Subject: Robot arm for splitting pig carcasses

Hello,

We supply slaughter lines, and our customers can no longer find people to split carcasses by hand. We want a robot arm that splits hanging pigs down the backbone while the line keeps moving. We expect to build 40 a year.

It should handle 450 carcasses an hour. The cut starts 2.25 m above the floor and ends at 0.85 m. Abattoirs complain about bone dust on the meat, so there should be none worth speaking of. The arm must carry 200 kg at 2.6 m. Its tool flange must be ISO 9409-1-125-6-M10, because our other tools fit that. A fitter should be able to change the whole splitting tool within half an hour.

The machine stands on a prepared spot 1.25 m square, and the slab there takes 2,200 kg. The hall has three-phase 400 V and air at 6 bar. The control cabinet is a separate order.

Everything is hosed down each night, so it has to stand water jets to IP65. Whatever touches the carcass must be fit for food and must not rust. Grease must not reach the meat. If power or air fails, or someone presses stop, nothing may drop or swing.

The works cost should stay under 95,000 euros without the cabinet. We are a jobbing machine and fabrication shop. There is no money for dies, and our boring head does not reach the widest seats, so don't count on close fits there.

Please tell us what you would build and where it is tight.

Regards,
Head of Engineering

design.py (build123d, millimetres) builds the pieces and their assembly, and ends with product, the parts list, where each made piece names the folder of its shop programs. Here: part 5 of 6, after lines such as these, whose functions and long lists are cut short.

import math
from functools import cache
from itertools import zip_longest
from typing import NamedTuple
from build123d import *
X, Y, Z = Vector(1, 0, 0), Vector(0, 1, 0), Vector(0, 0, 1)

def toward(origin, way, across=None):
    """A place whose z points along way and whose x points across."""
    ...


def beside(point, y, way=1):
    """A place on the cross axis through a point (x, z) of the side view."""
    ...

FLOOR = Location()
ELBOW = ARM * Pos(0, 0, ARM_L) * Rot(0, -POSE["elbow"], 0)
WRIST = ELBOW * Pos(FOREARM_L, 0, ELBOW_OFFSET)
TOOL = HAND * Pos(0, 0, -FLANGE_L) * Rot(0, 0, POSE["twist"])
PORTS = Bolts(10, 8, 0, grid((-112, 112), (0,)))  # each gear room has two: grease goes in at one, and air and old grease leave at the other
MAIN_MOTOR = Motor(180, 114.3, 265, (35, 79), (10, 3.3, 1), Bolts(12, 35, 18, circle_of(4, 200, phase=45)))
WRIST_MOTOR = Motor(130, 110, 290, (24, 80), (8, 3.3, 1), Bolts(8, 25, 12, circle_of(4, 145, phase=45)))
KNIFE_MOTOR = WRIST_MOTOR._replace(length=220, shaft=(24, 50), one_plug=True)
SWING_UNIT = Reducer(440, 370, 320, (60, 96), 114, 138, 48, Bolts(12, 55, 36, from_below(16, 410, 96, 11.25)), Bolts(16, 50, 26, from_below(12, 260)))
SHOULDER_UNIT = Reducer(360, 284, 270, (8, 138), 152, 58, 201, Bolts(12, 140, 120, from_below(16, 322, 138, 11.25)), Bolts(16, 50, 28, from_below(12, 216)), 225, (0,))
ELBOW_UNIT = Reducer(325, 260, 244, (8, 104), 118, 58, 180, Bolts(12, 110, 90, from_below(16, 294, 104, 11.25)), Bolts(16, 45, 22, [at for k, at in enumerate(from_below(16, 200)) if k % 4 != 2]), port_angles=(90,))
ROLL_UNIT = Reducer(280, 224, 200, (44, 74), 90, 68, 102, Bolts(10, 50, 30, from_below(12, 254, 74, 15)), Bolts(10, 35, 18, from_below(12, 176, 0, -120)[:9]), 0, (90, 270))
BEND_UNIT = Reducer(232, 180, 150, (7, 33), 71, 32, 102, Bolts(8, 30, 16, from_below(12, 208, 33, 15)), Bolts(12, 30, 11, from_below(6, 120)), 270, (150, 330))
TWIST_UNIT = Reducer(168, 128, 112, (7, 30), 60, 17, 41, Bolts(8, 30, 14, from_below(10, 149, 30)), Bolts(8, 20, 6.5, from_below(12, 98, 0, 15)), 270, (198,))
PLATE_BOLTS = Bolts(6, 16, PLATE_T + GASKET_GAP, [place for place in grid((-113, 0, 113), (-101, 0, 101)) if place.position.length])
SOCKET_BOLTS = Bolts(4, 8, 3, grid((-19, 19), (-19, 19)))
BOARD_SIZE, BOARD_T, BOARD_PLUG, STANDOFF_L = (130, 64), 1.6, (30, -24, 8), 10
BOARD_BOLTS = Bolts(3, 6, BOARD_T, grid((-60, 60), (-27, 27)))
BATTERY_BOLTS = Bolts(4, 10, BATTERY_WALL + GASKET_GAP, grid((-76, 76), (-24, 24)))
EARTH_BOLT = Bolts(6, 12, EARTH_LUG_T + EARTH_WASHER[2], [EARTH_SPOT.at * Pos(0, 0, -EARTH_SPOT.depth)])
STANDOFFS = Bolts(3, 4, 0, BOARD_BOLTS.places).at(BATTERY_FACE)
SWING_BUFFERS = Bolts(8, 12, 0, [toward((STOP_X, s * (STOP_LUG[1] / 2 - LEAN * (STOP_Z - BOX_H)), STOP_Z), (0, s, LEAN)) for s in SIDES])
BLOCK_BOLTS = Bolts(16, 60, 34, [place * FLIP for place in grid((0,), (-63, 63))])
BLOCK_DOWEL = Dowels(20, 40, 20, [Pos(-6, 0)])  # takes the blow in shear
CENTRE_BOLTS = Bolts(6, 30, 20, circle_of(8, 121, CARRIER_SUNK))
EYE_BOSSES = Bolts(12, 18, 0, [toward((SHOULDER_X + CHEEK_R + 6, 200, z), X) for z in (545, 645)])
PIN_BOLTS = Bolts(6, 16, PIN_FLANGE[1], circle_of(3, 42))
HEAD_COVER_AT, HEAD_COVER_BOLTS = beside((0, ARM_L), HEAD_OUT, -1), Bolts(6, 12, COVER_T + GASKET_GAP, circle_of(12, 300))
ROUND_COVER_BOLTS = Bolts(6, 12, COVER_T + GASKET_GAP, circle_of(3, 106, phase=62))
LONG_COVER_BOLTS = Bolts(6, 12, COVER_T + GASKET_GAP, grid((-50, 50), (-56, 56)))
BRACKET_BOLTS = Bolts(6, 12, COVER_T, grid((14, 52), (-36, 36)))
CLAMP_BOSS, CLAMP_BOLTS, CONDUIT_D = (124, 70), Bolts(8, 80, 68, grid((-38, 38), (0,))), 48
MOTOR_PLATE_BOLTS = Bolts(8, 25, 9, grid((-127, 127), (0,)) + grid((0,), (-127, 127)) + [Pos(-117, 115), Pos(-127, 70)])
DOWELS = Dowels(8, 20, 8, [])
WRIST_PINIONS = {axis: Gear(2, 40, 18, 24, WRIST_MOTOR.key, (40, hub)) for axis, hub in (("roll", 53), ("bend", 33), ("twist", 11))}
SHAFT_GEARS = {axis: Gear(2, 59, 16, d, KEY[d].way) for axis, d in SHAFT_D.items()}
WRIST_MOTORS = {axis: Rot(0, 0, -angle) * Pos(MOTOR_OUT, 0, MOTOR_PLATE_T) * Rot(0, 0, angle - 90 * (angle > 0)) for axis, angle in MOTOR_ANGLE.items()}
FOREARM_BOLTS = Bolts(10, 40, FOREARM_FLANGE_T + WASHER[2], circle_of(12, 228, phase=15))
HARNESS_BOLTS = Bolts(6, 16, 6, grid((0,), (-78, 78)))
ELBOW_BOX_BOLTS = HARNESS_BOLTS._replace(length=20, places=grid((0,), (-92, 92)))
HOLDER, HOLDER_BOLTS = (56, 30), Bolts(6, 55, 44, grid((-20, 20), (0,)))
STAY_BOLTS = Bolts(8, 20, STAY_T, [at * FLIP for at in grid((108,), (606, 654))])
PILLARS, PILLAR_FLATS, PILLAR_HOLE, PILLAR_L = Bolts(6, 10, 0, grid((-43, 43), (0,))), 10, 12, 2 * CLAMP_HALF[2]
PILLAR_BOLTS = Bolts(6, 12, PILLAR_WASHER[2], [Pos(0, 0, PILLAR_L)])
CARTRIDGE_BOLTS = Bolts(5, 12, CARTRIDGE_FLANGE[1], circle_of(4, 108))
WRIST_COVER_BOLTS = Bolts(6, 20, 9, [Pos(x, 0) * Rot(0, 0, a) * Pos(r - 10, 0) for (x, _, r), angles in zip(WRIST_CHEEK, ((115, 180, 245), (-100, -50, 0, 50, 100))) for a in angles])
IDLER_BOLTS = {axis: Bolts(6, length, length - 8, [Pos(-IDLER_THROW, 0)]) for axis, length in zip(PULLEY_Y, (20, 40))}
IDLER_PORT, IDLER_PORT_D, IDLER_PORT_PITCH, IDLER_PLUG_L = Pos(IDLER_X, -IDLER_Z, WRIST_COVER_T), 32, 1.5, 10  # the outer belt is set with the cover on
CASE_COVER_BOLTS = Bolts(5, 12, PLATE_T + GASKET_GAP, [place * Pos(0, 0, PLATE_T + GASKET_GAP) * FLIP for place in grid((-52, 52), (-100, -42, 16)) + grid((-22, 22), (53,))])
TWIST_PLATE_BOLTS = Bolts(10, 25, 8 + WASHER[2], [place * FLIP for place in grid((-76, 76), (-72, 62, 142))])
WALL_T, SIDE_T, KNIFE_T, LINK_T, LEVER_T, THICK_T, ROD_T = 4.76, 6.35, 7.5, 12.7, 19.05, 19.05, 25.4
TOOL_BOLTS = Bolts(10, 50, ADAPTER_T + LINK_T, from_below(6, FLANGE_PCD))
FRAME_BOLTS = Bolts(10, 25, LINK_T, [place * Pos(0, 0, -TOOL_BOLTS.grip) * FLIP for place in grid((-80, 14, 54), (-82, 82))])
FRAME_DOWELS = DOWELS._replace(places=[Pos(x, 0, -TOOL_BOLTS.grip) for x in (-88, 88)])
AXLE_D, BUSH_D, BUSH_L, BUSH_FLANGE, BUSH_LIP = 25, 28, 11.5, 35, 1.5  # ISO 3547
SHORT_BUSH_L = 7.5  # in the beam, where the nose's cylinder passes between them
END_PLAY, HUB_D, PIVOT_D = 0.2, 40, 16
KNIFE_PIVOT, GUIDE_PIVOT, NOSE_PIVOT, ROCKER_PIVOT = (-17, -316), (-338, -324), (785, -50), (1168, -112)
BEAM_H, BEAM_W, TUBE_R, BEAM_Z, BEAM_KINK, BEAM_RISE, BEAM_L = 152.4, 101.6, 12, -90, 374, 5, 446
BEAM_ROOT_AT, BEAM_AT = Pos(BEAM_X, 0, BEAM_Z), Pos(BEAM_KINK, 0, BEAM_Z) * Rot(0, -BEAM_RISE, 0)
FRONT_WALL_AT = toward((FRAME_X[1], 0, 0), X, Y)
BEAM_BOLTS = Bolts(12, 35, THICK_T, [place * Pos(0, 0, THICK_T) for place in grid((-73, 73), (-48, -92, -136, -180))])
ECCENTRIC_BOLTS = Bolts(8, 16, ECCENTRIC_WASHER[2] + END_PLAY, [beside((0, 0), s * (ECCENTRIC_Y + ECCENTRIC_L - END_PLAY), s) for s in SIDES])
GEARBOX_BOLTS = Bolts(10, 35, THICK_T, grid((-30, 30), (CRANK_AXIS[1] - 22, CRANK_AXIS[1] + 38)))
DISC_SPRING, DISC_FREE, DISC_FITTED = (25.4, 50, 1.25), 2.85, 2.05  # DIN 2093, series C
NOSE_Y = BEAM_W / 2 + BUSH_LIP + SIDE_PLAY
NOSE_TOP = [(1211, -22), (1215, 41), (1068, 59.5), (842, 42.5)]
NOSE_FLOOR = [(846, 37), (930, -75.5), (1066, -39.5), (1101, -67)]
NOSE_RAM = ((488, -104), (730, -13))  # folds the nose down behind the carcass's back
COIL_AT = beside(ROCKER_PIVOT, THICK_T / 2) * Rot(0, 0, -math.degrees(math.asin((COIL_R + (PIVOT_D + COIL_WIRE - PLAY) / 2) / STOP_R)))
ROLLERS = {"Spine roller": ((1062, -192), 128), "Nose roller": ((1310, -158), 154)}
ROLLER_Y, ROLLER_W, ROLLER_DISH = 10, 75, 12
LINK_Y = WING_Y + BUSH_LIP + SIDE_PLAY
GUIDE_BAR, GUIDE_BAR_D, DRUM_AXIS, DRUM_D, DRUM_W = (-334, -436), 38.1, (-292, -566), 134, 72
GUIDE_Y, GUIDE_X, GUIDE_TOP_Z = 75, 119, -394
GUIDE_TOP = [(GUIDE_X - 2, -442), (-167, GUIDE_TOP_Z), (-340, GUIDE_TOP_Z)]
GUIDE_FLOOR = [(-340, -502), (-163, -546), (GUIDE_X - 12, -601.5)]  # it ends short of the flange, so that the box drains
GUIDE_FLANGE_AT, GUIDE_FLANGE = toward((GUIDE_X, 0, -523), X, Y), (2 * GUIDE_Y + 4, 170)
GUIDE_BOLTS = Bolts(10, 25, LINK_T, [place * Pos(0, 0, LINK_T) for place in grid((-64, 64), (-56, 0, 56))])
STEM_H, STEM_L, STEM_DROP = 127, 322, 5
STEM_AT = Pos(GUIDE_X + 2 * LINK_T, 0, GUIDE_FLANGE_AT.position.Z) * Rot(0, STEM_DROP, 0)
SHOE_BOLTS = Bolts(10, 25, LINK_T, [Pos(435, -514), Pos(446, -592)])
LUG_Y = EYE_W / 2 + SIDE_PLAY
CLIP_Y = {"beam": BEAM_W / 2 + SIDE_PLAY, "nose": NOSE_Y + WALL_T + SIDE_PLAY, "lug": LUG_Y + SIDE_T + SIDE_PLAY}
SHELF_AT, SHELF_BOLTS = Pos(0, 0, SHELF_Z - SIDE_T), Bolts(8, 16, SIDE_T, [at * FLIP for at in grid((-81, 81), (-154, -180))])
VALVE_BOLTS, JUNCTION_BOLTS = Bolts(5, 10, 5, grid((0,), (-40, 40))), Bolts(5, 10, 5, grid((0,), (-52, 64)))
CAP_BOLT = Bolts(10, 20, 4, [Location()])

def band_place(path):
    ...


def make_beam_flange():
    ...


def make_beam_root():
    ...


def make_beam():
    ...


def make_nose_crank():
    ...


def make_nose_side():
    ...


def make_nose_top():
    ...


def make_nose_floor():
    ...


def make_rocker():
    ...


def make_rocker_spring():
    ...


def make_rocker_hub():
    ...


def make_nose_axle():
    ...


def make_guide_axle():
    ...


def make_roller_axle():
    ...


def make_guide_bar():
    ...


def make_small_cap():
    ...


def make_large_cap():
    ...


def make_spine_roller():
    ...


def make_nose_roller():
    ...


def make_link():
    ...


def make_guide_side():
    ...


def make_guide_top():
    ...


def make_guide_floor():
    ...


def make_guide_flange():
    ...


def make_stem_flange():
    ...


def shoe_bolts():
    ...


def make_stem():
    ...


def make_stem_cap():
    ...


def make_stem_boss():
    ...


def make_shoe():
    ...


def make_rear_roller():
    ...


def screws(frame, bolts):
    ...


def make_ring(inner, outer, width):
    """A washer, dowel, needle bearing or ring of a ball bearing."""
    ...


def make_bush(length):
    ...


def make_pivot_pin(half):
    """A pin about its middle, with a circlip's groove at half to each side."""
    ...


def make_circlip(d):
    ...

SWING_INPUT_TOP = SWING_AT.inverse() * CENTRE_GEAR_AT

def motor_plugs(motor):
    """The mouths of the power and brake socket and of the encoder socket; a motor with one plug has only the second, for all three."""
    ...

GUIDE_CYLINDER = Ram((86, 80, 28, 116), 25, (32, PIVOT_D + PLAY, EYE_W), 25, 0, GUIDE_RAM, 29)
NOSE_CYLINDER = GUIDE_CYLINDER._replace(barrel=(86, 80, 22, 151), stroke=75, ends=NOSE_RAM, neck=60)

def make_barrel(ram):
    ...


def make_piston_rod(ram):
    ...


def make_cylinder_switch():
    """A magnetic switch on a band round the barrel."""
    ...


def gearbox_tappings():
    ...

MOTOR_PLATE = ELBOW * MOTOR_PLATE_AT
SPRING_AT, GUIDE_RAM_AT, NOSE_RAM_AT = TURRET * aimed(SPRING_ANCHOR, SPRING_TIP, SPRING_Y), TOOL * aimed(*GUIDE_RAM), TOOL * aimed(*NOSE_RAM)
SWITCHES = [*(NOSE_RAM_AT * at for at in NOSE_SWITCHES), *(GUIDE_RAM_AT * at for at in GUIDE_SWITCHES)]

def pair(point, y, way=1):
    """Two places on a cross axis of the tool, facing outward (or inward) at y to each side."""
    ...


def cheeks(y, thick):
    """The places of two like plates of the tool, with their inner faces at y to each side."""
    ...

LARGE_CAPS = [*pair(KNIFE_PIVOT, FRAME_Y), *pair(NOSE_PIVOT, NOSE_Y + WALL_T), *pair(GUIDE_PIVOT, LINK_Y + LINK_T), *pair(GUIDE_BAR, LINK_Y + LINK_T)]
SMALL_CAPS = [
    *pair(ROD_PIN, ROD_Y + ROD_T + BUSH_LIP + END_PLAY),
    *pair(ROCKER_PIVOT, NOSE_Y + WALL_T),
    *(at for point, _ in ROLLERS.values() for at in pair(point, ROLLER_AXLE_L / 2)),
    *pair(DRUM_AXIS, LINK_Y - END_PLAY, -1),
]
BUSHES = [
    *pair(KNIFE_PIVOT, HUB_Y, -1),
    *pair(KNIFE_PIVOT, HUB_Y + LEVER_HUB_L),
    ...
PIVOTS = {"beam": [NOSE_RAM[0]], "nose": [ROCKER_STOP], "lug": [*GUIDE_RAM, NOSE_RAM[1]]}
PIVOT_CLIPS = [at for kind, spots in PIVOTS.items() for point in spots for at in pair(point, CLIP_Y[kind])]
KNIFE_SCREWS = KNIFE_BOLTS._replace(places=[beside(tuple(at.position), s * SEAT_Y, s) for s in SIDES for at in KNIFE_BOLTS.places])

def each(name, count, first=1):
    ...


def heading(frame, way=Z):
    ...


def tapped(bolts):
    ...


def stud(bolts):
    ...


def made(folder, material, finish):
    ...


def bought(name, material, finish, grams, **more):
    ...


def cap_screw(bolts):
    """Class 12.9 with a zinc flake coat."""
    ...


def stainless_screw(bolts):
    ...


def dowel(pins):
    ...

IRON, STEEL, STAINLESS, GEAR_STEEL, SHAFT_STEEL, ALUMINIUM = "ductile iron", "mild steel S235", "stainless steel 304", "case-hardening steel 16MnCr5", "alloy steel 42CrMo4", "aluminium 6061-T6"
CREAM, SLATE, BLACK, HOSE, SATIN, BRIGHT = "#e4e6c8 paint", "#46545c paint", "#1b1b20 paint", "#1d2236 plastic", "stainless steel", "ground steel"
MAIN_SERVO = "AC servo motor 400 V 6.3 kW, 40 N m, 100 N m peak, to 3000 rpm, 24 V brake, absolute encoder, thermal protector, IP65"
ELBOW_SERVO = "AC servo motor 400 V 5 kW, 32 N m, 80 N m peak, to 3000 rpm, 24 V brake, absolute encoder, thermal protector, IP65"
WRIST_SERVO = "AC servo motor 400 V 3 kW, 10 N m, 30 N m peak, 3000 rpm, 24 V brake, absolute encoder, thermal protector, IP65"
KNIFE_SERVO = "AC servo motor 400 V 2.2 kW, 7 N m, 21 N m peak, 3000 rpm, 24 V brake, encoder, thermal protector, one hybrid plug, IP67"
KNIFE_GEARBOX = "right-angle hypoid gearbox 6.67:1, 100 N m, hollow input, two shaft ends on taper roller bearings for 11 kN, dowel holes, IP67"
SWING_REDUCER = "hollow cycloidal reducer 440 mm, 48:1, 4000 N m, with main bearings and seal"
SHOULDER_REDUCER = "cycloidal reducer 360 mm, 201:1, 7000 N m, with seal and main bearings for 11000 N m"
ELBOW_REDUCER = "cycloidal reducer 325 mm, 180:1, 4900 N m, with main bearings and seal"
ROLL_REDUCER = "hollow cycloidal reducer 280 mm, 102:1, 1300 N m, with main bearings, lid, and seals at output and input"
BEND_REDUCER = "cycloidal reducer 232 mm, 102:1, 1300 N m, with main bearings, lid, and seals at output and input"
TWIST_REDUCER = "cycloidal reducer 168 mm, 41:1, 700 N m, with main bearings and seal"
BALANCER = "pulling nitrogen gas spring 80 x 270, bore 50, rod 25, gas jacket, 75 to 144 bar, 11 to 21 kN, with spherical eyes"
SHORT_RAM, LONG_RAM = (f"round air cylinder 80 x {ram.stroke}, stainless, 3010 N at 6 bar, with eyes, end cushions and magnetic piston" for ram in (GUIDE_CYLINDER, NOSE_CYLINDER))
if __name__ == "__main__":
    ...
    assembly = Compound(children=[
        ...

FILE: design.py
        TOOL * FRONT_WALL_AT * Pos(0, 0, THICK_T) * make_beam_flange(),  # Beam flange-1

        *screws(TOOL * FRONT_WALL_AT, BEAM_BOLTS),  # Beam screw
        TOOL * BEAM_ROOT_AT * make_beam_root(),  # Beam root-1
        TOOL * BEAM_AT * make_beam(),  # Beam-1
        *[at * make_nose_side() for at in cheeks(NOSE_Y, WALL_T)],  # Nose side
        TOOL * band_place(NOSE_TOP) * make_nose_top(),  # Nose top-1
        TOOL * band_place(NOSE_FLOOR) * make_nose_floor(),  # Nose floor-1
        *[at * make_nose_crank() for at in cheeks(LUG_Y, SIDE_T)],  # Nose crank
        *[TOOL * beside(point, 0) * make_nose_axle() for point in (NOSE_PIVOT, ROCKER_PIVOT)],  # Nose axle
        NOSE_RAM_AT * make_barrel(NOSE_CYLINDER),  # Nose cylinder-1
        NOSE_RAM_AT * make_piston_rod(NOSE_CYLINDER),  # Nose piston-1
        *[at * make_ring(PIVOT_D + 0.3, 24, 37) for at in pair(NOSE_RAM[0], LUG_Y + END_PLAY)],  # Eye spacer
        *[TOOL * beside(point, 0) * make_pivot_pin(CLIP_Y["beam"]) for point in PIVOTS["beam"]],  # Beam pin
        *[TOOL * beside(point, 0) * make_pivot_pin(CLIP_Y["nose"]) for point in PIVOTS["nose"]],  # Nose pin
        TOOL * beside((0, 0), THICK_T / 2, -1) * make_rocker(),  # Rocker-1
        TOOL * beside(ROCKER_PIVOT, -BEAM_W / 2) * make_rocker_hub(),  # Rocker hub-1
        TOOL * COIL_AT * make_rocker_spring(),  # Rocker spring-1
        *[TOOL * beside(point, 0) * make_roller_axle() for point, _ in ROLLERS.values()],  # Roller axle
        *[at * make_spine_roller() for at in pair(ROLLERS["Spine roller"][0], ROLLER_Y)],  # Spine roller
        *[at * make_nose_roller() for at in pair(ROLLERS["Nose roller"][0], ROLLER_Y)],  # Nose roller
        *[at * make_link() for at in cheeks(LINK_Y, LINK_T)],  # Link
        TOOL * beside(GUIDE_PIVOT, 0) * make_guide_axle(),  # Guide axle-1
        TOOL * beside(GUIDE_BAR, 0) * make_guide_bar(),  # Guide bar-1
        *[at * make_guide_side() for at in cheeks(GUIDE_Y - WALL_T, WALL_T)],  # Guide side
        TOOL * band_place(GUIDE_TOP) * make_guide_top(),  # Guide top-1
        TOOL * band_place(GUIDE_FLOOR) * make_guide_floor(),  # Guide floor-1
        TOOL * GUIDE_FLANGE_AT * make_guide_flange(),  # Guide flange-1
        TOOL * GUIDE_FLANGE_AT * Pos(0, 0, LINK_T) * make_stem_flange(),  # Stem flange-1
        *screws(TOOL * GUIDE_FLANGE_AT, GUIDE_BOLTS),  # Stem screw
        TOOL * STEM_AT * make_stem(),  # Stem-1
        TOOL * STEM_AT * toward((STEM_L, 0, 0), X, Y) * make_stem_cap(),  # Stem cap-1
        *[TOOL * beside(tuple(at.position), 0) * make_stem_boss() for at in SHOE_BOLTS.places],  # Stem boss
        *[at * make_shoe() for at in cheeks(BEAM_W / 2, LINK_T)],  # Shoe
        *screws(TOOL, shoe_bolts()),  # Shoe screw
        *[at * make_rear_roller() for at in pair(DRUM_AXIS, LINK_Y - END_PLAY)],  # Rear roller
        GUIDE_RAM_AT * make_barrel(GUIDE_CYLINDER),  # Guide cylinder-1
        GUIDE_RAM_AT * make_piston_rod(GUIDE_CYLINDER),  # Guide piston-1
        *[at * make_cylinder_switch() for at in SWITCHES],  # Cylinder switch
        *[TOOL * beside(point, 0) * make_pivot_pin(CLIP_Y["lug"]) for point in PIVOTS["lug"]],  # Lug pin
        *[at * make_circlip(PIVOT_D) for at in PIVOT_CLIPS],  # Pin circlip
        *[at * make_bush(BUSH_L) for at in BUSHES],  # Bush
        *[at * make_bush(SHORT_BUSH_L) for at in pair(NOSE_PIVOT, BEAM_W / 2)],  # Short bush
        *[at * make_large_cap() for at in LARGE_CAPS],  # Large cap
        *screws(FLOOR, CAP_BOLT.at(*LARGE_CAPS)),  # Large cap screw
        *[at * make_small_cap() for at in SMALL_CAPS],  # Small cap
        *screws(FLOOR, CAP_BOLT.at(*SMALL_CAPS)),  # Small cap screw
    ])

    # Continuous TIG seams on the tool, MAG fillets on the pedestal.
    welds = {
        "Column-1": ["Floor plate-1", "Top plate-1", *each("Gusset", 16), "Clamp bar-1"],
        "Floor plate-1": each("Gusset", 8),
        "Top plate-1": [*each("Gusset", 8, 9), "Plate collar-1"],
        "Frame top-1": ["Near side-1", "Far side-1", "Front wall-1", "Rear wall-1"],
        "Front wall-1": ["Near side-1", "Far side-1"],
        "Rear wall-1": ["Near side-1", "Far side-1", *each("Lug", 2)],
        "Wing web-1": ["Near side-1", "Far side-1", "Rear wall-1"],
        "Beam root-1": ["Beam flange-1", "Beam-1"],
        "Nose top-1": each("Nose side", 2),
        "Nose floor-1": [*each("Nose side", 2), *each("Nose crank", 2)],
        "Rocker-1": ["Rocker hub-1"],
        "Knife lever-1": ["Lever hub-1", "Rod pin-1"],
        "Knife lever-2": ["Lever hub-2", "Rod pin-2"],
        "Guide top-1": [*each("Guide side", 2), *each("Short lug", 2)],
        "Guide floor-1": each("Guide side", 2),
        "Guide flange-1": each("Guide side", 2),
        "Guide bar-1": [*each("Guide side", 2), *each("Link", 2)],
        "Stem-1": ["Stem flange-1", "Stem cap-1", *each("Stem boss", 2)],
    }
    presses = {
        "Base-1": ["Cable sleeve-1"],
        "Turret-1": ["Sleeve seal-1"],
        "Connector plate-1": ["Battery grommet-1"],
        "Lower arm-1": ["Power grommet-1", "Encoder grommet-1"],
        "Elbow housing-1": ["Wide bearing outer ring-1", "Roll shaft seal-1", *each("Dowel", 2)],
        "Wrist housing-1": each("Dowel", 2, 3),
        "Stop block-1": ["Stop block dowel-1"],
        "Motor plate-1": ["Shaft bearing outer ring-1"],
        "Roll shaft-1": ["Roll gear-1", "Wide bearing inner ring-1", "Roll reducer input-1", "Wide needle bearing-1"],
        "Bend shaft-1": each("Bend journal", 2),
        "Bend journal-1": ["Bend gear-1", "Needle bearing-1"],
        "Bend journal-2": ["Big bevel gear-1", *each("Cartridge bearing inner ring", 2), "Needle bearing-2"],
        "Twist shaft-1": ["Twist gear-1", "Small bevel gear-1", "Shaft bearing inner ring-1"],
        "Bearing cartridge-1": each("Cartridge bearing outer ring", 2),
        "Bearing cartridge-2": each("Cartridge bearing outer ring", 2, 3),
        "Cross tube-1": ["Big bevel gear-2", "Bend pulley-1", "Needle bearing-3", *each("Cartridge bearing inner ring", 2, 3)],
        "Cross shaft-1": ["Small bevel gear-2", "Twist pulley-1", "Shaft bearing inner ring-2"],
        "Wrist cover-1": each("Shaft bearing outer ring", 2, 2),
        "Bend reducer input-1": ["Plain bend pulley-1"],
        "Axis shaft-1": ["Small bevel gear-3", "Plain twist pulley-1", *each("Shaft bearing inner ring", 2, 3)],
        "Bend idler post-1": ["Idler bearing inner ring-1"],
        "Twist idler post-1": ["Idler bearing inner ring-2"],
        "Hand housing-1": ["Shaft bearing outer ring-4", "Axis shaft seal-1", "Drop bearing outer ring-1", *each("Dowel", 2, 5)],
        "Drop shaft-1": ["Small bevel gear-4", "Drop pinion-1", "Drop bearing inner ring-1", "Shaft bearing inner ring-5"],
        "Twist plate-1": ["Shaft bearing outer ring-5"],
        "Twist reducer input-1": ["Flange gear-1"],
        "Adapter-1": ["Flange dowel-1"],
        "Rear wall-1": each("Frame grommet", 2),
        "Frame top-1": each("Frame dowel", 2),
        "Front wall-1": each("Gearbox dowel", 2),
        "Knife gearbox-1": each("Gearbox dowel", 2),
        "Eccentric-1": ["Rod bearing inner ring-1"],
        "Eccentric-2": ["Rod bearing inner ring-2"],
        "Connecting rod-1": ["Rod bearing outer ring-1", "Bush-5", "Bush-13"],
        "Connecting rod-2": ["Rod bearing outer ring-2", "Bush-6", "Bush-14"],
        "Knife lever-1": each("Knife pin", 2),
        "Knife lever-2": each("Knife pin", 2, 3),
        "Lever hub-1": ["Bush-1", "Bush-3"],
        "Lever hub-2": ["Bush-2", "Bush-4"],
        "Beam-1": each("Short bush", 2),
        "Near side-1": ["Bush-11"],
        "Far side-1": ["Bush-12"],
        "Rocker-1": each("Roller axle", 2),
        "Rocker hub-1": each("Bush", 2, 7),
        "Link-1": ["Bush-9"],
        "Link-2": ["Bush-10"],
    }
    clamps = {"Nose cylinder-1": each("Cylinder switch", 2), "Guide cylinder-1": each("Cylinder switch", 2, 3)}

    spur = SHAFT_GEARS["roll"].teeth / WRIST_PINIONS["roll"].teeth
    roller_axes = {"spine": (ROLLERS["Spine roller"][0], ROLLER_Y + 30), "nose": (ROLLERS["Nose roller"][0], ROLLER_Y + 30), "rear": (DRUM_AXIS, LINK_Y + 6)}

    gear_box_mouth, belt_room_mouth = [450 * v for v in heading(ELBOW, -X)], [100 * v for v in heading(WRIST, -Y)]
    power, encoder = motor_plugs(MAIN_MOTOR)
    wrist_plugs = {axis: [MOTOR_PLATE * at * plug for plug in motor_plugs(WRIST_MOTOR)] for axis, at in WRIST_MOTORS.items()}

    product = {
        "name": "Pig splitting robot",
        "yearly": 40,
        "pieces": {
            "Floor plate": made("floor_plate", STEEL, SLATE),
            "Column": made("column", STEEL, SLATE),
            "Top plate": made("top_plate", STEEL, SLATE),
            "Gusset": made("gusset", STEEL, SLATE),
            "Plate collar": made("plate_collar", STEEL, SLATE),
            "Clamp bar": made("clamp_bar", STEEL, SLATE),
            "Clamp pillar": bought("hexagon standoff M6 x 35, male-female, stainless, with thread lock", STAINLESS, SATIN, 23, threads=stud(PILLARS) + tapped(PILLAR_BOLTS)),
            "Clamp half": made("clamp_half", "PA12", "black plastic"),
            "Pillar washer": bought("large washer ISO 7093 6.4 x 18 x 1.6", STAINLESS, SATIN, 2.8),
            "Pillar screw with thread lock": stainless_screw(PILLAR_BOLTS),
            "Hatch cover": made("head_cover", STEEL, SLATE),
            "Hatch screw with thread lock": cap_screw(HEAD_COVER_BOLTS),
            "Base": made("base", IRON, CREAM),
            "Base washer": {"bought": "ISO7089 M20"},
            "Base bolt": {"bought": "ISO4017 M20x90"},
            "Base nut": {"bought": "ISO7040 M20"},
            "Plate gasket": made("plate_gasket", "rubber EPDM", "black rubber"),
            "Connector plate": made("connector_plate", STEEL, CREAM),
            "Connector plate screw": cap_screw(PLATE_BOLTS),
            "Socket": bought("modular circular panel socket M40, keyed, 630 V, potted back with cable gland, IP67", "zinc", "blackened steel", 260),
            "Power socket": bought("heavy-duty panel socket 24 B, keyed, 690 V, 9 x 40 A, 12 x 16 A, 12 x 10 A and earth, potted back with cable gland, IP67", "aluminium", "#9a9c98 paint", 520),
            "Socket screw": cap_screw(SOCKET_BOLTS),
            "Standoff": bought("hexagon standoff M3 x 10, male-female", "brass", "brass", 2, threads=stud(STANDOFFS) + tapped(BOARD_BOLTS._replace(places=[Pos(0, 0, STANDOFF_L)]))),
            "Battery board": made("battery_board", "FR4", "green plastic"),
            "Board screw": cap_screw(BOARD_BOLTS),
            "Battery gasket": made("battery_gasket", "rubber EPDM", "black rubber"),
            "Battery hood": made("battery_hood", "PA12", BLACK),
            "Battery hood screw": cap_screw(BATTERY_BOLTS),
            "Battery grommet": bought("slit sealing grommet for hole 10, cable 4", "rubber EPDM", "black rubber", 0.5),
            "Earth washer": bought("serrated lock washer DIN 6798 A 6.4", STAINLESS, SATIN, 0.4),
            "Earth lug": bought("tinned ring terminal 10 mm2, M6", "copper", "tin", 3.6),  # sealed over with varnish once it is tight
            "Earth screw": stainless_screw(EARTH_BOLT),
            "Buffer": bought("polyurethane stop buffer 40 x 30, stud M8", "rubber", "black rubber", 60, threads=stud(SWING_BUFFERS)),
            "Cable sleeve": made("cable_sleeve", STAINLESS, SATIN),
            "Swing reducer case": bought(SWING_REDUCER, "steel", "blackened steel", 33000),
            "Swing reducer carrier": bought(SWING_REDUCER, "steel", "blackened steel", 50000, threads=tapped(SWING_UNIT.carrier_bolts)),
            "Swing reducer input": bought(SWING_REDUCER, "steel", BRIGHT, 4500, threads=tapped(CENTRE_BOLTS.at(SWING_INPUT_TOP))),
            "Swing O-ring": bought("O-ring 365 x 3, FKM", "rubber FKM", "black rubber", 15),
            "Swing case screw": cap_screw(SWING_UNIT.case_bolts),
            "Swing carrier screw": cap_screw(SWING_UNIT.carrier_bolts),
            "Centre gear": made("centre_gear", GEAR_STEEL, BRIGHT),
            "Centre gear screw": cap_screw(CENTRE_BOLTS),
            "Turret": made("turret", IRON, CREAM),
            "Sleeve seal": bought("rotary shaft seal 100 x 120 x 12, type A, FKM", "rubber FKM", "black rubber", 60),
            "Stop block": made("stop_block", STEEL, CREAM),
            "Stop block screw": cap_screw(BLOCK_BOLTS),
            "Stop block dowel": dowel(BLOCK_DOWEL),
            "Eye bolt": bought("eye bolt DIN 580 M12", "steel", "zinc steel", 180, threads=stud(EYE_BOSSES)),
            "Grease plug": bought("screw plug M10 with sealing coat, hexagon socket 5", "stainless steel 304", SATIN, 5.5, threads=stud(PORTS)),
            "Main motor": bought(MAIN_SERVO, "aluminium", BLACK, 19500),
            "Main rotor": bought(MAIN_SERVO, "steel", BRIGHT, 8000),
            "Elbow motor": bought(ELBOW_SERVO, "aluminium", BLACK, 17000),
            "Elbow rotor": bought(ELBOW_SERVO, "steel", BRIGHT, 6500),
            "Main motor screw": cap_screw(MAIN_MOTOR.bolts),
            "Swing pinion": made("swing_pinion", GEAR_STEEL, BRIGHT),
            "Swing set screw": {"bought": "ISO4026 M8x10"},
            "Harness box": bought("harness branch box with terminals and nine cable glands, 630 V 50 A, IP67", "aluminium", BLACK, 1100),
            "Line stay": made("line_stay", STEEL, CREAM),
            "Line stay screw": cap_screw(STAY_BOLTS),
            "Line plate": made("line_plate", STEEL, CREAM),
            "Elbow box": bought("harness branch box with terminals, a hybrid feed-through and nine cable glands, 630 V 30 A, IP67", "aluminium", BLACK, 1300),
            "Harness box screw": cap_screw(HARNESS_BOLTS),
            "Elbow box screw": cap_screw(ELBOW_BOX_BOLTS),
            "Shoulder reducer case": bought(SHOULDER_REDUCER, "steel", CREAM, 30000, threads=tapped(SHOULDER_UNIT.ports)),
            "Shoulder reducer carrier": bought(SHOULDER_REDUCER, "steel", "blackened steel", 42000, threads=tapped(SHOULDER_UNIT.carrier_bolts)),
            "Shoulder reducer input": bought(SHOULDER_REDUCER, "steel", BRIGHT, 1300),
            "Shoulder O-ring": bought("O-ring 279 x 3, FKM", "rubber FKM", "black rubber", 12),
            "Shoulder case screw": cap_screw(SHOULDER_UNIT.case_bolts),
            "Shoulder carrier screw": cap_screw(SHOULDER_UNIT.carrier_bolts),
            "Lower arm": made("lower_arm", IRON, CREAM),
            "Spring pin": made("spring_pin", SHAFT_STEEL, "nickel"),
            "Spring pin screw": cap_screw(PIN_BOLTS),
            "Gas spring barrel": bought(BALANCER, "steel", BLACK, 6100),
            "Gas spring rod": bought(BALANCER, "steel", "chrome", 2000),
            "Head gasket": made("head_gasket", "rubber EPDM", "black rubber"),
            "Head cover": made("head_cover", STEEL, CREAM),
            "Head cover screw": cap_screw(HEAD_COVER_BOLTS),
            "Round gasket": made("round_gasket", "rubber EPDM", "black rubber"),
            "Round cover": made("round_cover", STEEL, CREAM),
            "Round cover screw": cap_screw(ROUND_COVER_BOLTS),
            "Long gasket": made("long_gasket", "rubber EPDM", "black rubber"),
            "Long cover": made("long_cover", STEEL, CREAM),
            "Long cover screw": cap_screw(LONG_COVER_BOLTS),
            "Arm bracket": made("arm_bracket", STEEL, CREAM),
            "Arm bracket screw": cap_screw(BRACKET_BOLTS),
            "Conduit clamp": bought("conduit holder, nominal size 48", "PA6", "black plastic", 190),
            "Conduit clamp screw": cap_screw(CLAMP_BOLTS),
            "Power grommet": bought("slit sealing grommet for hole 40, cable 14", "rubber EPDM", "black rubber", 23),
            "Encoder grommet": bought("slit sealing grommet for hole 26, cable 7", "rubber EPDM", "black rubber", 10),
            "Elbow reducer case": bought(ELBOW_REDUCER, "steel", CREAM, 19000, threads=tapped(ELBOW_UNIT.ports)),
            "Elbow reducer carrier": bought(ELBOW_REDUCER, "steel", "blackened steel", 27000, threads=tapped(ELBOW_UNIT.carrier_bolts)),
            "Elbow reducer input": bought(ELBOW_REDUCER, "steel", BRIGHT, 1000),
            "Elbow reducer cover": bought(ELBOW_REDUCER, "steel", "blackened steel", 950),
            "Elbow O-ring": bought("O-ring 255 x 3, FKM", "rubber FKM", "black rubber", 11),
            "Elbow case screw": cap_screw(ELBOW_UNIT.case_bolts),
            "Elbow carrier screw": cap_screw(ELBOW_UNIT.carrier_bolts),
            "Elbow housing": made("elbow_housing", IRON, CREAM),
            "Motor plate": made("motor_plate", ALUMINIUM, CREAM),
            "Motor plate screw": cap_screw(MOTOR_PLATE_BOLTS),
            "Dowel": dowel(DOWELS),
            "Wrist motor": bought(WRIST_SERVO, "aluminium", BLACK, 8500),
            "Wrist rotor": bought(WRIST_SERVO, "steel", BRIGHT, 3500),
            "Wrist motor screw": cap_screw(WRIST_MOTOR.bolts),
            "Roll pinion": made("roll_pinion", GEAR_STEEL, BRIGHT),
            "Roll gear": made("roll_gear", GEAR_STEEL, BRIGHT),
            "Roll shaft": made("roll_shaft", SHAFT_STEEL, BRIGHT),
            "Bend pinion": made("bend_pinion", GEAR_STEEL, BRIGHT),
            "Bend gear": made("bend_gear", GEAR_STEEL, BRIGHT),
            "Bend shaft": made("bend_shaft", SHAFT_STEEL, BRIGHT),
            "Twist pinion": made("twist_pinion", GEAR_STEEL, BRIGHT),
            "Twist gear": made("twist_gear", GEAR_STEEL, BRIGHT),
            "Twist shaft": made("twist_shaft", SHAFT_STEEL, BRIGHT),
            "Bend journal": made("bend_journal", SHAFT_STEEL, BRIGHT),
            "Wrist set screw": {"bought": "ISO4026 M6x8"},
            "Roll spacer": made("roll_spacer", "steel C45", BRIGHT),
            "Gear washer": made("gear_washer", "phosphor bronze", "bronze"),
            "Roll key": bought("parallel key 14 wide and 16 long, square ends, ground to 7.6 high", "steel C45", BRIGHT, 13.4),
            "Bend key": bought("parallel key 8 wide and 16 long, square ends, ground to 6.2 high", "steel C45", BRIGHT, 6.2),
            "Key": bought("parallel key DIN6885 B 5 x 5 x 14", "steel C45", BRIGHT, 2.7),
            "Input key": bought("parallel key DIN6885 B 6 x 6 x 14", "steel C45", BRIGHT, 4),
            "Wide needle bearing": bought("drawn cup needle bearing HK3016-2RS, 30 x 37 x 16, sealed", "bearing steel", BRIGHT, 31),
            "Wide bearing outer ring": bought("sealed ball bearing 6910, 50 x 72 x 12, stainless", "bearing steel", BRIGHT, 65),
            "Wide bearing inner ring": bought("sealed ball bearing 6910, 50 x 72 x 12, stainless", "bearing steel", BRIGHT, 65),
            "Roll shaft seal": bought("rotary shaft seal 50 x 65 x 8, type A, FKM", "rubber FKM", "black rubber", 18),
            "Forearm": made("forearm", "aluminium A356", CREAM),
            "Forearm screw": cap_screw(FOREARM_BOLTS),
            "Hard washer": {"bought": "ISO7089 M10"},
            "Line holder": bought("two-part hose clamp block, size 22", "PP", "black plastic", 50),
            "Line holder screw": stainless_screw(HOLDER_BOLTS),
            "Roll reducer case": bought(ROLL_REDUCER, "steel", CREAM, 8000, threads=tapped(ROLL_UNIT.ports)),
            "Roll reducer carrier": bought(ROLL_REDUCER, "steel", "blackened steel", 12000, threads=tapped(ROLL_UNIT.carrier_bolts)),
            "Roll reducer input": bought(ROLL_REDUCER, "steel", BRIGHT, 950),
            "Roll reducer cover": bought(ROLL_REDUCER, "steel", "blackened steel", 570),
            "Roll O-ring": bought("O-ring 219 x 3, FKM", "rubber FKM", "black rubber", 9),
            "Roll case screw": cap_screw(ROLL_UNIT.case_bolts),
            "Roll carrier screw": cap_screw(ROLL_UNIT.carrier_bolts),
            "Wrist housing": made("wrist_housing", IRON, CREAM),
            "Bearing cartridge": made("bearing_cartridge", "steel C45", "blackened steel"),
            "Cartridge screw": cap_screw(CARTRIDGE_BOLTS),
            "Cartridge bearing outer ring": bought("sealed ball bearing 6006, 30 x 55 x 13", "bearing steel", BRIGHT, 58),
            "Cartridge bearing inner ring": bought("sealed ball bearing 6006, 30 x 55 x 13", "bearing steel", BRIGHT, 58),
            "Bearing spacer": made("bearing_spacer", "steel C45", BRIGHT),
            "Needle bearing": bought("drawn cup needle bearing HK1514-RS, 15 x 21 x 14, sealed", "bearing steel", BRIGHT, 13),
            "Thrust washer": made("thrust_washer", "phosphor bronze", "bronze"),
            "Bevel spacer": made("bevel_spacer", STEEL, BRIGHT),
            "Pulley spacer": made("pulley_spacer", "steel C45", BRIGHT),
            "Pulley washer": made("pulley_washer", "phosphor bronze", "bronze"),
            "End shim": bought("shim ring 15 x 21 x 1.8, DIN 988", "steel", BRIGHT, 2.4),
            "Bevel shim": bought("shim ring 15 x 21 x 1, DIN 988", "steel", BRIGHT, 1.3),
            "Cross tube": made("cross_tube", SHAFT_STEEL, BRIGHT),
            "Cross shaft": made("cross_shaft", SHAFT_STEEL, BRIGHT),
            "Big bevel gear": bought("hardened mitre gear, module 2.5, 34 teeth, bore 30 with keyway", "steel", BRIGHT, 420),
            "Small bevel gear": bought("hardened mitre gear, module 2, 22 teeth, bore 15 with keyway", "steel", BRIGHT, 90),
            "Bend pulley": bought("timing pulley 5GT, 48 teeth, 15 mm belt, flanged, bore 30, keyway", "steel", "blackened steel", 510),
            "Plain bend pulley": bought("timing pulley 5GT, 48 teeth, 15 mm belt, plain, bore 30, keyway", "steel", "blackened steel", 490),
            "Twist pulley": bought("timing pulley 5GT, 48 teeth, 15 mm belt, flanged, bore 15, keyway", "steel", "blackened steel", 580),
            "Plain twist pulley": bought("timing pulley 5GT, 48 teeth, 15 mm belt, plain, bore 15, keyway", "steel", "blackened steel", 560),
            "Bend idler post": made("bend_idler_post", "steel C45", BRIGHT),
            "Bend idler screw": cap_screw(IDLER_BOLTS["bend"]),
            "Twist idler post": made("twist_idler_post", "steel C45", BRIGHT),
            "Twist idler screw": cap_screw(IDLER_BOLTS["twist"]),
            "Idler bearing outer ring": {"bought": "BEARING 6205"},
            "Idler bearing inner ring": {"bought": "BEARING 6205"},
            "Belt": bought("timing belt 5GT, 15 wide, endless, 650 long, 130 teeth", "rubber", "black rubber", 35, flexible=True),
            "Shaft bearing outer ring": {"bought": "BEARING 6002"},
            "Shaft bearing inner ring": {"bought": "BEARING 6002"},
            "Wrist cover": made("wrist_cover", ALUMINIUM, CREAM),
            "Wrist cover screw": cap_screw(WRIST_COVER_BOLTS),
            "Idler plug": bought("blanking plug M32 x 1.5 with seal, hexagon socket 8", "PA6", "black plastic", 13, threads=[{"male": True, "d": IDLER_PORT_D, "pitch": IDLER_PORT_PITCH, "from": [0, 0, 0], "to": [0, 0, -IDLER_PLUG_L]}]),
            "Bend reducer case": bought(BEND_REDUCER, "steel", CREAM, 4500, threads=tapped(BEND_UNIT.ports)),
            "Bend reducer carrier": bought(BEND_REDUCER, "steel", "blackened steel", 7500, threads=tapped(BEND_UNIT.carrier_bolts)),
            "Bend reducer input": bought(BEND_REDUCER, "steel", BRIGHT, 220),
            "Bend reducer cover": bought(BEND_REDUCER, "steel", "blackened steel", 340),
            "Bend O-ring": bought("O-ring 175 x 3, FKM", "rubber FKM", "black rubber", 7),
            "Bend case screw": cap_screw(BEND_UNIT.case_bolts),
            "Bend carrier screw": cap_screw(BEND_UNIT.carrier_bolts),
            "Hand housing": made("hand_housing", IRON, CREAM),
            "Boss O-ring": bought("O-ring 34 x 3, FKM", "rubber FKM", "black rubber", 1.5),
            "Axis shaft": made("axis_shaft", SHAFT_STEEL, BRIGHT),
            "Axis shaft seal": bought("rotary shaft seal 15 x 26 x 7, type A, FKM", "rubber FKM", "black rubber", 4),
            "Drop shaft": made("drop_shaft", SHAFT_STEEL, BRIGHT),
            "Drop bearing outer ring": {"bought": "BEARING 6205"},
            "Drop bearing inner ring": {"bought": "BEARING 6205"},
            "Drop pinion": made("drop_pinion", GEAR_STEEL, BRIGHT),
            "Flange gear": made("flange_gear", GEAR_STEEL, BRIGHT),
            "Drop spacer": made("drop_spacer", "steel C45", BRIGHT),
            "Gear circlip": bought("shaft circlip DIN 471 20 x 1.2", "spring steel", "blackened steel", 1.3, flexible=True),
            "Case gasket": made("case_gasket", "rubber NBR", "black rubber"),
            "Case cover": made("case_cover", STEEL, CREAM),
            "Case cover screw": cap_screw(CASE_COVER_BOLTS),
            "Twist plate": made("twist_plate", ALUMINIUM, CREAM),
            "Twist plate screw": cap_screw(TWIST_PLATE_BOLTS),
            "Twist reducer case": bought(TWIST_REDUCER, "steel", CREAM, 2400, threads=tapped(TWIST_UNIT.ports)),

            "Twist reducer carrier": bought(TWIST_REDUCER, "steel", "blackened steel", 3800, threads=tapped(TWIST_UNIT.carrier_bolts)),
            "Twist reducer input": bought(TWIST_REDUCER, "steel", BRIGHT, 80),
            "Twist O-ring": bought("O-ring 123 x 3, FKM", "rubber FKM", "black rubber", 5),
            "Twist case screw": cap_screw(TWIST_UNIT.case_bolts),
            "Twist carrier screw": cap_screw(TWIST_UNIT.carrier_bolts),
            "Tool flange": made("tool_flange", "steel C45", CREAM),
            "Adapter": made("adapter", STAINLESS, SATIN),
            "Flange dowel": {"bought": "ISO2338 10x40"},
            "Tool screw": stainless_screw(TOOL_BOLTS),
            "Frame top": made("frame_top", STAINLESS, SATIN),
            "Mount plate": made("mount_plate", STAINLESS, SATIN),
            "Frame screw": stainless_screw(FRAME_BOLTS),
            "Frame dowel": {**dowel(FRAME_DOWELS), "material": STAINLESS, "finish": SATIN},
            "Wing web": made("wing_web", STAINLESS, SATIN),
            "Near side": made("near_side", STAINLESS, SATIN),
            "Far side": made("far_side", STAINLESS, SATIN),
            "Front wall": made("front_wall", STAINLESS, SATIN),
            "Rear wall": made("rear_wall", STAINLESS, SATIN),
            "Shelf": made("shelf", STAINLESS, SATIN),
            "Shelf screw": stainless_screw(SHELF_BOLTS),
            "Lug": made("lug", STAINLESS, SATIN),
            "Short lug": made("short_lug", STAINLESS, SATIN),
            "Frame grommet": bought("cable grommet for hole 34, 10 long", "rubber EPDM", "black rubber", 4),
            "Valve block": bought("manifold with two pneumatic solenoid valves 5/3, closed centre, and a monitored 3/2 dump valve, 24 V DC, push-in 8, exhaust throttles, IP67", "aluminium", "#3a3c42 plastic", 800),
            "Valve block screw": stainless_screw(VALVE_BOLTS),
            "Junction box": bought("tool junction box with hybrid socket for power, signals and air, terminals for four switches, pressure regulator and pressure switch, IP67", "aluminium", "#9a9c98 paint", 800),
            "Junction box screw": stainless_screw(JUNCTION_BOLTS),
            "Knife motor": bought(KNIFE_SERVO, "aluminium", BLACK, 6500),
            "Knife rotor": bought(KNIFE_SERVO, "steel", BRIGHT, 2400),
            "Knife motor screw": stainless_screw(KNIFE_MOTOR.bolts),
            "Knife gearbox": bought(KNIFE_GEARBOX, "aluminium", BLACK, 3600, threads=[thread for bolts in gearbox_tappings() for thread in tapped(bolts)]),
            "Knife gearbox input": bought(KNIFE_GEARBOX, "steel", BRIGHT, 280),
            "Knife gearbox shaft": bought(KNIFE_GEARBOX, "steel", BRIGHT, 1050, threads=tapped(ECCENTRIC_BOLTS)),
            "Gearbox screw": stainless_screw(GEARBOX_BOLTS),
            "Gearbox dowel": bought("pull dowel ISO 8735 12 x 32, with inside thread", "stainless steel 420", SATIN, 26),
            "Eccentric": made("eccentric", STAINLESS, SATIN),
            "Rod bearing outer ring": bought("sealed ball bearing 6208, 40 x 80 x 18, stainless, clearance C4", "bearing steel", BRIGHT, 230),
            "Rod bearing inner ring": bought("sealed ball bearing 6208, 40 x 80 x 18, stainless, clearance C4", "bearing steel", BRIGHT, 135),
            "Rod circlip": bought("bore circlip DIN 472 80 x 2.5, stainless", "stainless steel 420", SATIN, 24, flexible=True),
            "Connecting rod": made("connecting_rod", STAINLESS, SATIN),
            "Eccentric washer": bought("large washer 8.4 x 40 x 2", STAINLESS, SATIN, 19),
            "Eccentric screw": stainless_screw(ECCENTRIC_BOLTS),
            "Knife lever": made("knife_lever", STAINLESS, SATIN),
            "Lever hub": made("lever_hub", STAINLESS, SATIN),
            "Rod pin": made("rod_pin", STAINLESS, SATIN),
            "Knife axle": made("knife_axle", STAINLESS, SATIN),
            "Disc spring": bought(f"disc spring DIN 2093 C 50 x 25.4 x 1.25, stainless, free height {DISC_FREE}, 1200 N at {DISC_FITTED}", "stainless spring steel 301", SATIN, 14.3),
            "Support ring": bought("support ring 25 x 35 x 2, DIN 988, hardened stainless", "stainless steel 420", SATIN, 7.2),
            "Hub shim": bought("shim ring 25 x 35 x 0.5, DIN 988, stainless", "stainless spring steel 301", SATIN, 1.8),
            "Near knife": made("near_knife", "stainless steel 420", SATIN),
            "Far knife": made("far_knife", "stainless steel 420", SATIN),
            "Knife pin": bought("pull dowel ISO 8735 10 x 24, with inside thread", "stainless steel 420", SATIN, 12.5),
            "Knife washer": {"bought": "ISO7089 M8", "material": STAINLESS, "finish": SATIN},
            "Knife screw": stainless_screw(KNIFE_SCREWS),
            "Beam flange": made("beam_flange", STAINLESS, SATIN),
            "Beam screw": stainless_screw(BEAM_BOLTS),
            "Beam root": made("beam_root", STAINLESS, SATIN),
            "Beam": made("beam", STAINLESS, SATIN),
            "Nose side": made("nose_side", STAINLESS, SATIN),
            "Nose top": made("nose_top", STAINLESS, SATIN),
            "Nose floor": made("nose_floor", STAINLESS, SATIN),
            "Nose crank": made("nose_crank", STAINLESS, SATIN),
            "Nose axle": made("nose_axle", STAINLESS, SATIN),
            "Nose cylinder": bought(LONG_RAM, STAINLESS, SATIN, 1500),
            "Nose piston": bought(LONG_RAM, STAINLESS, "chrome", 900),
            "Eye spacer": bought("spacer sleeve 16 x 24 x 37, plastic", "acetal (POM)", "white plastic", 10),
            "Beam pin": bought("hardened hinge pin 16 x 109 with two circlip grooves", "stainless steel 420", SATIN, 168),
            "Nose pin": bought("hardened hinge pin 16 x 122 with two circlip grooves", "stainless steel 420", SATIN, 189),
            "Rocker": made("rocker", STAINLESS, SATIN),
            "Rocker hub": made("rocker_hub", STAINLESS, SATIN),
            "Rocker spring": {**made("rocker_spring", STAINLESS, SATIN), "flexible": True},
            "Roller axle": made("roller_axle", STAINLESS, SATIN),
            "Spine roller": made("spine_roller", "acetal (POM)", "white plastic"),
            "Nose roller": made("nose_roller", "acetal (POM)", "white plastic"),
            "Link": made("link", STAINLESS, SATIN),
            "Guide axle": made("guide_axle", STAINLESS, SATIN),
            "Guide bar": made("guide_bar", STAINLESS, SATIN),
            "Guide side": made("guide_side", STAINLESS, SATIN),
            "Guide top": made("guide_top", STAINLESS, SATIN),
            "Guide floor": made("guide_floor", STAINLESS, SATIN),
            "Guide flange": made("guide_flange", STAINLESS, SATIN),
            "Stem flange": made("stem_flange", STAINLESS, SATIN),
            "Stem screw": stainless_screw(GUIDE_BOLTS),
            "Stem": made("stem", STAINLESS, SATIN),
            "Stem cap": made("stem_cap", STAINLESS, SATIN),
            "Stem boss": made("stem_boss", STAINLESS, SATIN),
            "Shoe": made("shoe", STAINLESS, SATIN),
            "Shoe screw": stainless_screw(shoe_bolts()),
            "Rear roller": made("rear_roller", STAINLESS, SATIN),
            "Guide cylinder": bought(SHORT_RAM, STAINLESS, SATIN, 1500),
            "Guide piston": bought(SHORT_RAM, STAINLESS, "chrome", 550),
            "Cylinder switch": bought("magnetic cylinder switch 24 V DC, PNP, three-core lead, with band clamp for an 86 mm barrel, IP69K", STAINLESS, SATIN, 22),
            "Lug pin": bought("hardened hinge pin 16 x 37 with two circlip grooves", "stainless steel 420", SATIN, 56),
            "Pin circlip": bought("shaft circlip DIN 471 16 x 1, stainless", "stainless steel 420", SATIN, 0.8, flexible=True),
            "Bush": bought("flanged composite bush 25 x 28 x 11.5, flange 35, stainless back, PTFE lining", STAINLESS, SATIN, 15),
            "Short bush": bought("flanged composite bush 25 x 28 x 7.5, flange 35, stainless back, PTFE lining", STAINLESS, SATIN, 11),
            "Large cap": made("large_cap", STAINLESS, SATIN),
            "Large cap screw": stainless_screw(CAP_BOLT),
            "Small cap": made("small_cap", STAINLESS, SATIN),
            "Small cap screw": stainless_screw(CAP_BOLT),
        },
        "bodies": {
            "base": [
                "Floor plate-1", "Column-1", "Top plate-1", *each("Gusset", 16), "Base-1", *each("Base washer", 8), *each("Base bolt", 8), *each("Base nut", 8),
                "Plate gasket-1", "Connector plate-1", *each("Connector plate screw", 8), *each("Socket", 2), "Power socket-1", *each("Socket screw", 12), *each("Standoff", 4),
                "Battery board-1", *each("Board screw", 4), "Battery gasket-1", "Battery hood-1", *each("Battery hood screw", 4), "Battery grommet-1", "Earth lug-1",
                "Earth washer-1", "Earth screw-1", *each("Buffer", 2), "Cable sleeve-1", "Swing reducer carrier-1", *each("Swing carrier screw", 12),
                "Plate collar-1", "Clamp bar-1", *each("Clamp pillar", 2), *each("Clamp half", 2), *each("Pillar washer", 2), *each("Pillar screw with thread lock", 2),
                "Head gasket-3", "Hatch cover-1", *each("Hatch screw with thread lock", 12),
            ],
            "turret": [
                *each("Buffer", 2, 3), "Swing reducer case-1", "Swing O-ring-1", *each("Swing case screw", 16), "Turret-1", "Sleeve seal-1", "Stop block-1",
                *each("Stop block screw", 2), *each("Eye bolt", 2), *each("Grease plug", 4), *each("Main motor", 2), *each("Main motor screw", 8), "Harness box-1",
                *each("Harness box screw", 2), "Shoulder reducer case-1", "Shoulder O-ring-1", *each("Shoulder case screw", 16), "Spring pin-1",
                *each("Spring pin screw", 3), "Stop block dowel-1", "Grease plug-11", "Line stay-1", *each("Line stay screw", 2), "Line holder-3", *each("Line holder screw", 2, 5),
                *each("Clamp pillar", 2, 3), *each("Clamp half", 2, 3), *each("Pillar washer", 2, 3), *each("Pillar screw with thread lock", 2, 3),
            ],
            "centre gear": ["Swing reducer input-1", "Centre gear-1", *each("Centre gear screw", 8)],
            "forearm": [
                *each("Grease plug", 2, 5), "Elbow box-1", *each("Elbow box screw", 2), "Elbow reducer case-1", "Elbow reducer cover-1", "Elbow O-ring-1",
                *each("Elbow case screw", 16), "Elbow housing-1", "Motor plate-1", *each("Motor plate screw", 6), *each("Wrist motor", 3),
                *each("Wrist motor screw", 12), "Roll shaft seal-1", "Forearm-1", *each("Forearm screw", 12), "Roll reducer case-1", "Roll O-ring-1",
                *each("Roll case screw", 12), "Shaft bearing outer ring-1", "Wide bearing outer ring-1", "Roll reducer cover-1", *each("Grease plug", 4, 12),
                *each("Dowel", 2), *each("Hard washer", 12), "Line holder-1", *each("Line holder screw", 2), "Line plate-1", "Line holder-4", *each("Line holder screw", 2, 7),
            ],
            "lower arm": [
                *each("Grease plug", 4, 7), "Elbow motor-1", *each("Main motor screw", 4, 9), "Shoulder reducer carrier-1", *each("Shoulder carrier screw", 12),
                "Lower arm-1", "Spring pin-2", *each("Spring pin screw", 3, 4), *each("Head gasket", 2), *each("Head cover", 2),
                *each("Head cover screw", 24), "Round gasket-1", "Round cover-1", *each("Round cover screw", 3), "Long gasket-1", "Long cover-1",
                *each("Long cover screw", 4), "Arm bracket-1", *each("Arm bracket screw", 4), *each("Conduit clamp", 2), *each("Conduit clamp screw", 4),
                "Power grommet-1", "Encoder grommet-1", "Elbow reducer carrier-1", *each("Elbow carrier screw", 12),
            ],
            "swing rotor": ["Main rotor-1", "Swing pinion-1", "Swing set screw-1"],
            "shoulder rotor": ["Main rotor-2", "Shoulder reducer input-1"],
            "elbow rotor": ["Elbow rotor-1", "Elbow reducer input-1"],
            "spring barrel": ["Gas spring barrel-1"],
            "spring rod": ["Gas spring rod-1"],
            "roll rotor": ["Wrist rotor-1", "Roll pinion-1", "Wrist set screw-1"],
            "bend rotor": ["Wrist rotor-2", "Bend pinion-1", "Wrist set screw-2"],
            "twist rotor": ["Wrist rotor-3", "Twist pinion-1", "Wrist set screw-3"],
            "roll shaft": ["Roll gear-1", "Roll shaft-1", "Roll spacer-1", *each("Roll key", 2), "Wide needle bearing-1", "Roll reducer input-1", "Wide bearing inner ring-1"],
            "bend shaft": [
                "Bend gear-1", "Bend shaft-1", *each("Bend journal", 2), "Gear washer-1", *each("Bend key", 2), *each("Cartridge bearing inner ring", 2),
                "Bearing spacer-1", *each("Needle bearing", 2), "Bevel spacer-1", "Big bevel gear-1",
            ],
            "twist shaft": [
                "Twist gear-1", "Twist shaft-1", *each("Key", 4), *each("Thrust washer", 2), *each("End shim", 2), "Small bevel gear-1",
                "Shaft bearing inner ring-1",
            ],
            "cross tube": [
                *each("Bend key", 2, 3), *each("Cartridge bearing inner ring", 2, 3), "Bearing spacer-2", "Needle bearing-3", "Bevel spacer-2", "Pulley spacer-1",
                "Cross tube-1", "Big bevel gear-2", "Bend pulley-1",
            ],
            "cross shaft": [
                *each("Key", 4, 5), "Thrust washer-3", "Pulley washer-1", "End shim-3", "Cross shaft-1", "Small bevel gear-2", "Twist pulley-1",
                "Shaft bearing inner ring-2",
            ],
            "axis shaft": [
                *each("Key", 4, 9), "Pulley washer-2", "End shim-4", "Bevel shim-1", "Small bevel gear-3", "Plain twist pulley-1",
                *each("Shaft bearing inner ring", 2, 3), "Axis shaft-1",
            ],
            "drop shaft": [
                *each("Key", 4, 13), "Small bevel gear-4", "Shaft bearing inner ring-5", "Drop shaft-1", "Drop bearing inner ring-1", "Drop pinion-1", "Drop spacer-1",
            ],
            "bend input": ["Bend key-5", "Plain bend pulley-1", "Bend reducer input-1"],
            "twist input": [*each("Input key", 2), "Flange gear-1", "Gear circlip-1", "Twist reducer input-1"],
            "wrist": [
                "Roll reducer carrier-1", *each("Roll carrier screw", 9), "Wrist housing-1", *each("Bearing cartridge", 2), *each("Cartridge screw", 8),
                *each("Cartridge bearing outer ring", 4), "Bend idler post-1", "Bend idler screw-1", "Twist idler post-1", "Twist idler screw-1",
                *each("Idler bearing inner ring", 2), *each("Belt", 2), *each("Shaft bearing outer ring", 2, 2), "Wrist cover-1", *each("Wrist cover screw", 8),
                "Bend reducer carrier-1", *each("Bend carrier screw", 6), *each("Grease plug", 2, 16), *each("Dowel", 2, 3), "Idler plug-1",
            ],
            "bend idler": ["Idler bearing outer ring-1"],
            "twist idler": ["Idler bearing outer ring-2"],
            "hand": [
                *each("Shaft bearing outer ring", 2, 4), "Bend reducer case-1", "Bend reducer cover-1", "Bend O-ring-1", *each("Bend case screw", 12),
                "Hand housing-1", "Axis shaft seal-1", "Drop bearing outer ring-1", "Case gasket-1", "Case cover-1", *each("Case cover screw", 8), "Twist plate-1",
                *each("Twist plate screw", 6), "Twist reducer case-1", "Twist O-ring-1", *each("Twist case screw", 10), "Boss O-ring-1", *each("Grease plug", 7, 18),
                *each("Dowel", 2, 5), *each("Hard washer", 6, 13),
            ],
            "tool": [
                "Twist reducer carrier-1", *each("Twist carrier screw", 12), "Tool flange-1", "Adapter-1", "Flange dowel-1", *each("Tool screw", 6), "Frame top-1",
                "Near side-1", "Far side-1", "Front wall-1", "Rear wall-1", "Shelf-1", *each("Lug", 2), *each("Frame grommet", 2), "Valve block-1",
                *each("Valve block screw", 2), "Junction box-1", *each("Junction box screw", 2), "Knife motor-1", *each("Knife motor screw", 4), "Knife axle-1",
                "Beam flange-1", *each("Beam screw", 8), "Beam root-1", "Beam-1", *each("Eye spacer", 2), "Beam pin-1", "Lug pin-1", *each("Pin circlip", 2),
                *each("Pin circlip", 2, 5), *each("Bush", 2, 11), *each("Short bush", 2), *each("Large cap", 2), *each("Large cap screw", 2), "Mount plate-1", *each("Frame screw", 6),
                *each("Frame dowel", 2), "Wing web-1", "Line holder-2", *each("Line holder screw", 2, 3), "Boss O-ring-2", *each("Shelf screw", 4), "Knife gearbox-1",
                *each("Gearbox screw", 4), *each("Gearbox dowel", 2), "Disc spring-1", "Support ring-1", "Hub shim-1",
            ],
            "guide": [
                *each("Short lug", 2), *each("Link", 2), "Guide axle-1", "Guide bar-1", *each("Guide side", 2), "Guide top-1", "Guide floor-1", "Guide flange-1",
                "Stem flange-1", *each("Stem screw", 6), "Stem-1", *each("Stem boss", 2), *each("Shoe", 2), *each("Shoe screw", 4), "Lug pin-2",
                "Stem cap-1", *each("Pin circlip", 2, 7), *each("Bush", 2, 9), *each("Large cap", 4, 5), *each("Large cap screw", 4, 5),
            ],
            "knife rotor": ["Knife rotor-1", "Knife gearbox input-1"],
            "crank": ["Knife gearbox shaft-1", *each("Eccentric", 2), *each("Rod bearing inner ring", 2), *each("Eccentric washer", 2), *each("Eccentric screw", 2)],
            "near rod": ["Rod bearing outer ring-1", "Rod circlip-1", "Connecting rod-1", "Bush-5", "Bush-13"],
            "far rod": ["Rod bearing outer ring-2", "Rod circlip-2", "Connecting rod-2", "Bush-6", "Bush-14"],
            "near knife": [
                "Knife lever-1", "Lever hub-1", "Rod pin-1", "Near knife-1", *each("Knife pin", 2), *each("Knife washer", 4), *each("Knife screw", 4), "Bush-1",
                "Bush-3", "Small cap-1", "Small cap screw-1",
            ],
            "far knife": [
                "Knife lever-2", "Lever hub-2", "Rod pin-2", "Far knife-1", *each("Knife pin", 2, 3), *each("Knife washer", 4, 5), *each("Knife screw", 4, 5),
                "Bush-2", "Bush-4", "Small cap-2", "Small cap screw-2",
            ],
            "nose": [
                *each("Nose side", 2), "Nose top-1", "Nose floor-1", *each("Nose axle", 2), "Nose pin-1", *each("Pin circlip", 2, 3), *each("Large cap", 2, 3),
                *each("Large cap screw", 2, 3), *each("Small cap", 2, 3), *each("Small cap screw", 2, 3), *each("Nose crank", 2), "Lug pin-3", *each("Pin circlip", 2, 9),
            ],
            "nose cylinder": ["Nose cylinder-1", *each("Cylinder switch", 2)],
            "nose piston": ["Nose piston-1"],
            "rocker": ["Rocker-1", "Rocker hub-1", "Rocker spring-1", *each("Roller axle", 2), *each("Bush", 2, 7), *each("Small cap", 4, 5), *each("Small cap screw", 4, 5)],
            "near spine roller": ["Spine roller-1"],
            "far spine roller": ["Spine roller-2"],
            "near nose roller": ["Nose roller-1"],
            "far nose roller": ["Nose roller-2"],
            "near rear roller": ["Rear roller-1", "Small cap-9", "Small cap screw-9"],
            "far rear roller": ["Rear roller-2", "Small cap-10", "Small cap screw-10"],
            "guide cylinder": ["Guide cylinder-1", *each("Cylinder switch", 2, 3)],
            "guide piston": ["Guide piston-1"],
        },
        # Every screw goes in with threadlocker, which also seals the through holes. Flanges and covers that seat metal on metal
        # (motors, motor plate, forearm, wrist cover, twist plate) get anaerobic flange sealant. Neither is listed
        "joins": [[one, other, word] for word, table in (("weld", welds), ("press", presses), ("clamp", clamps)) for one, others in table.items() for other in others],
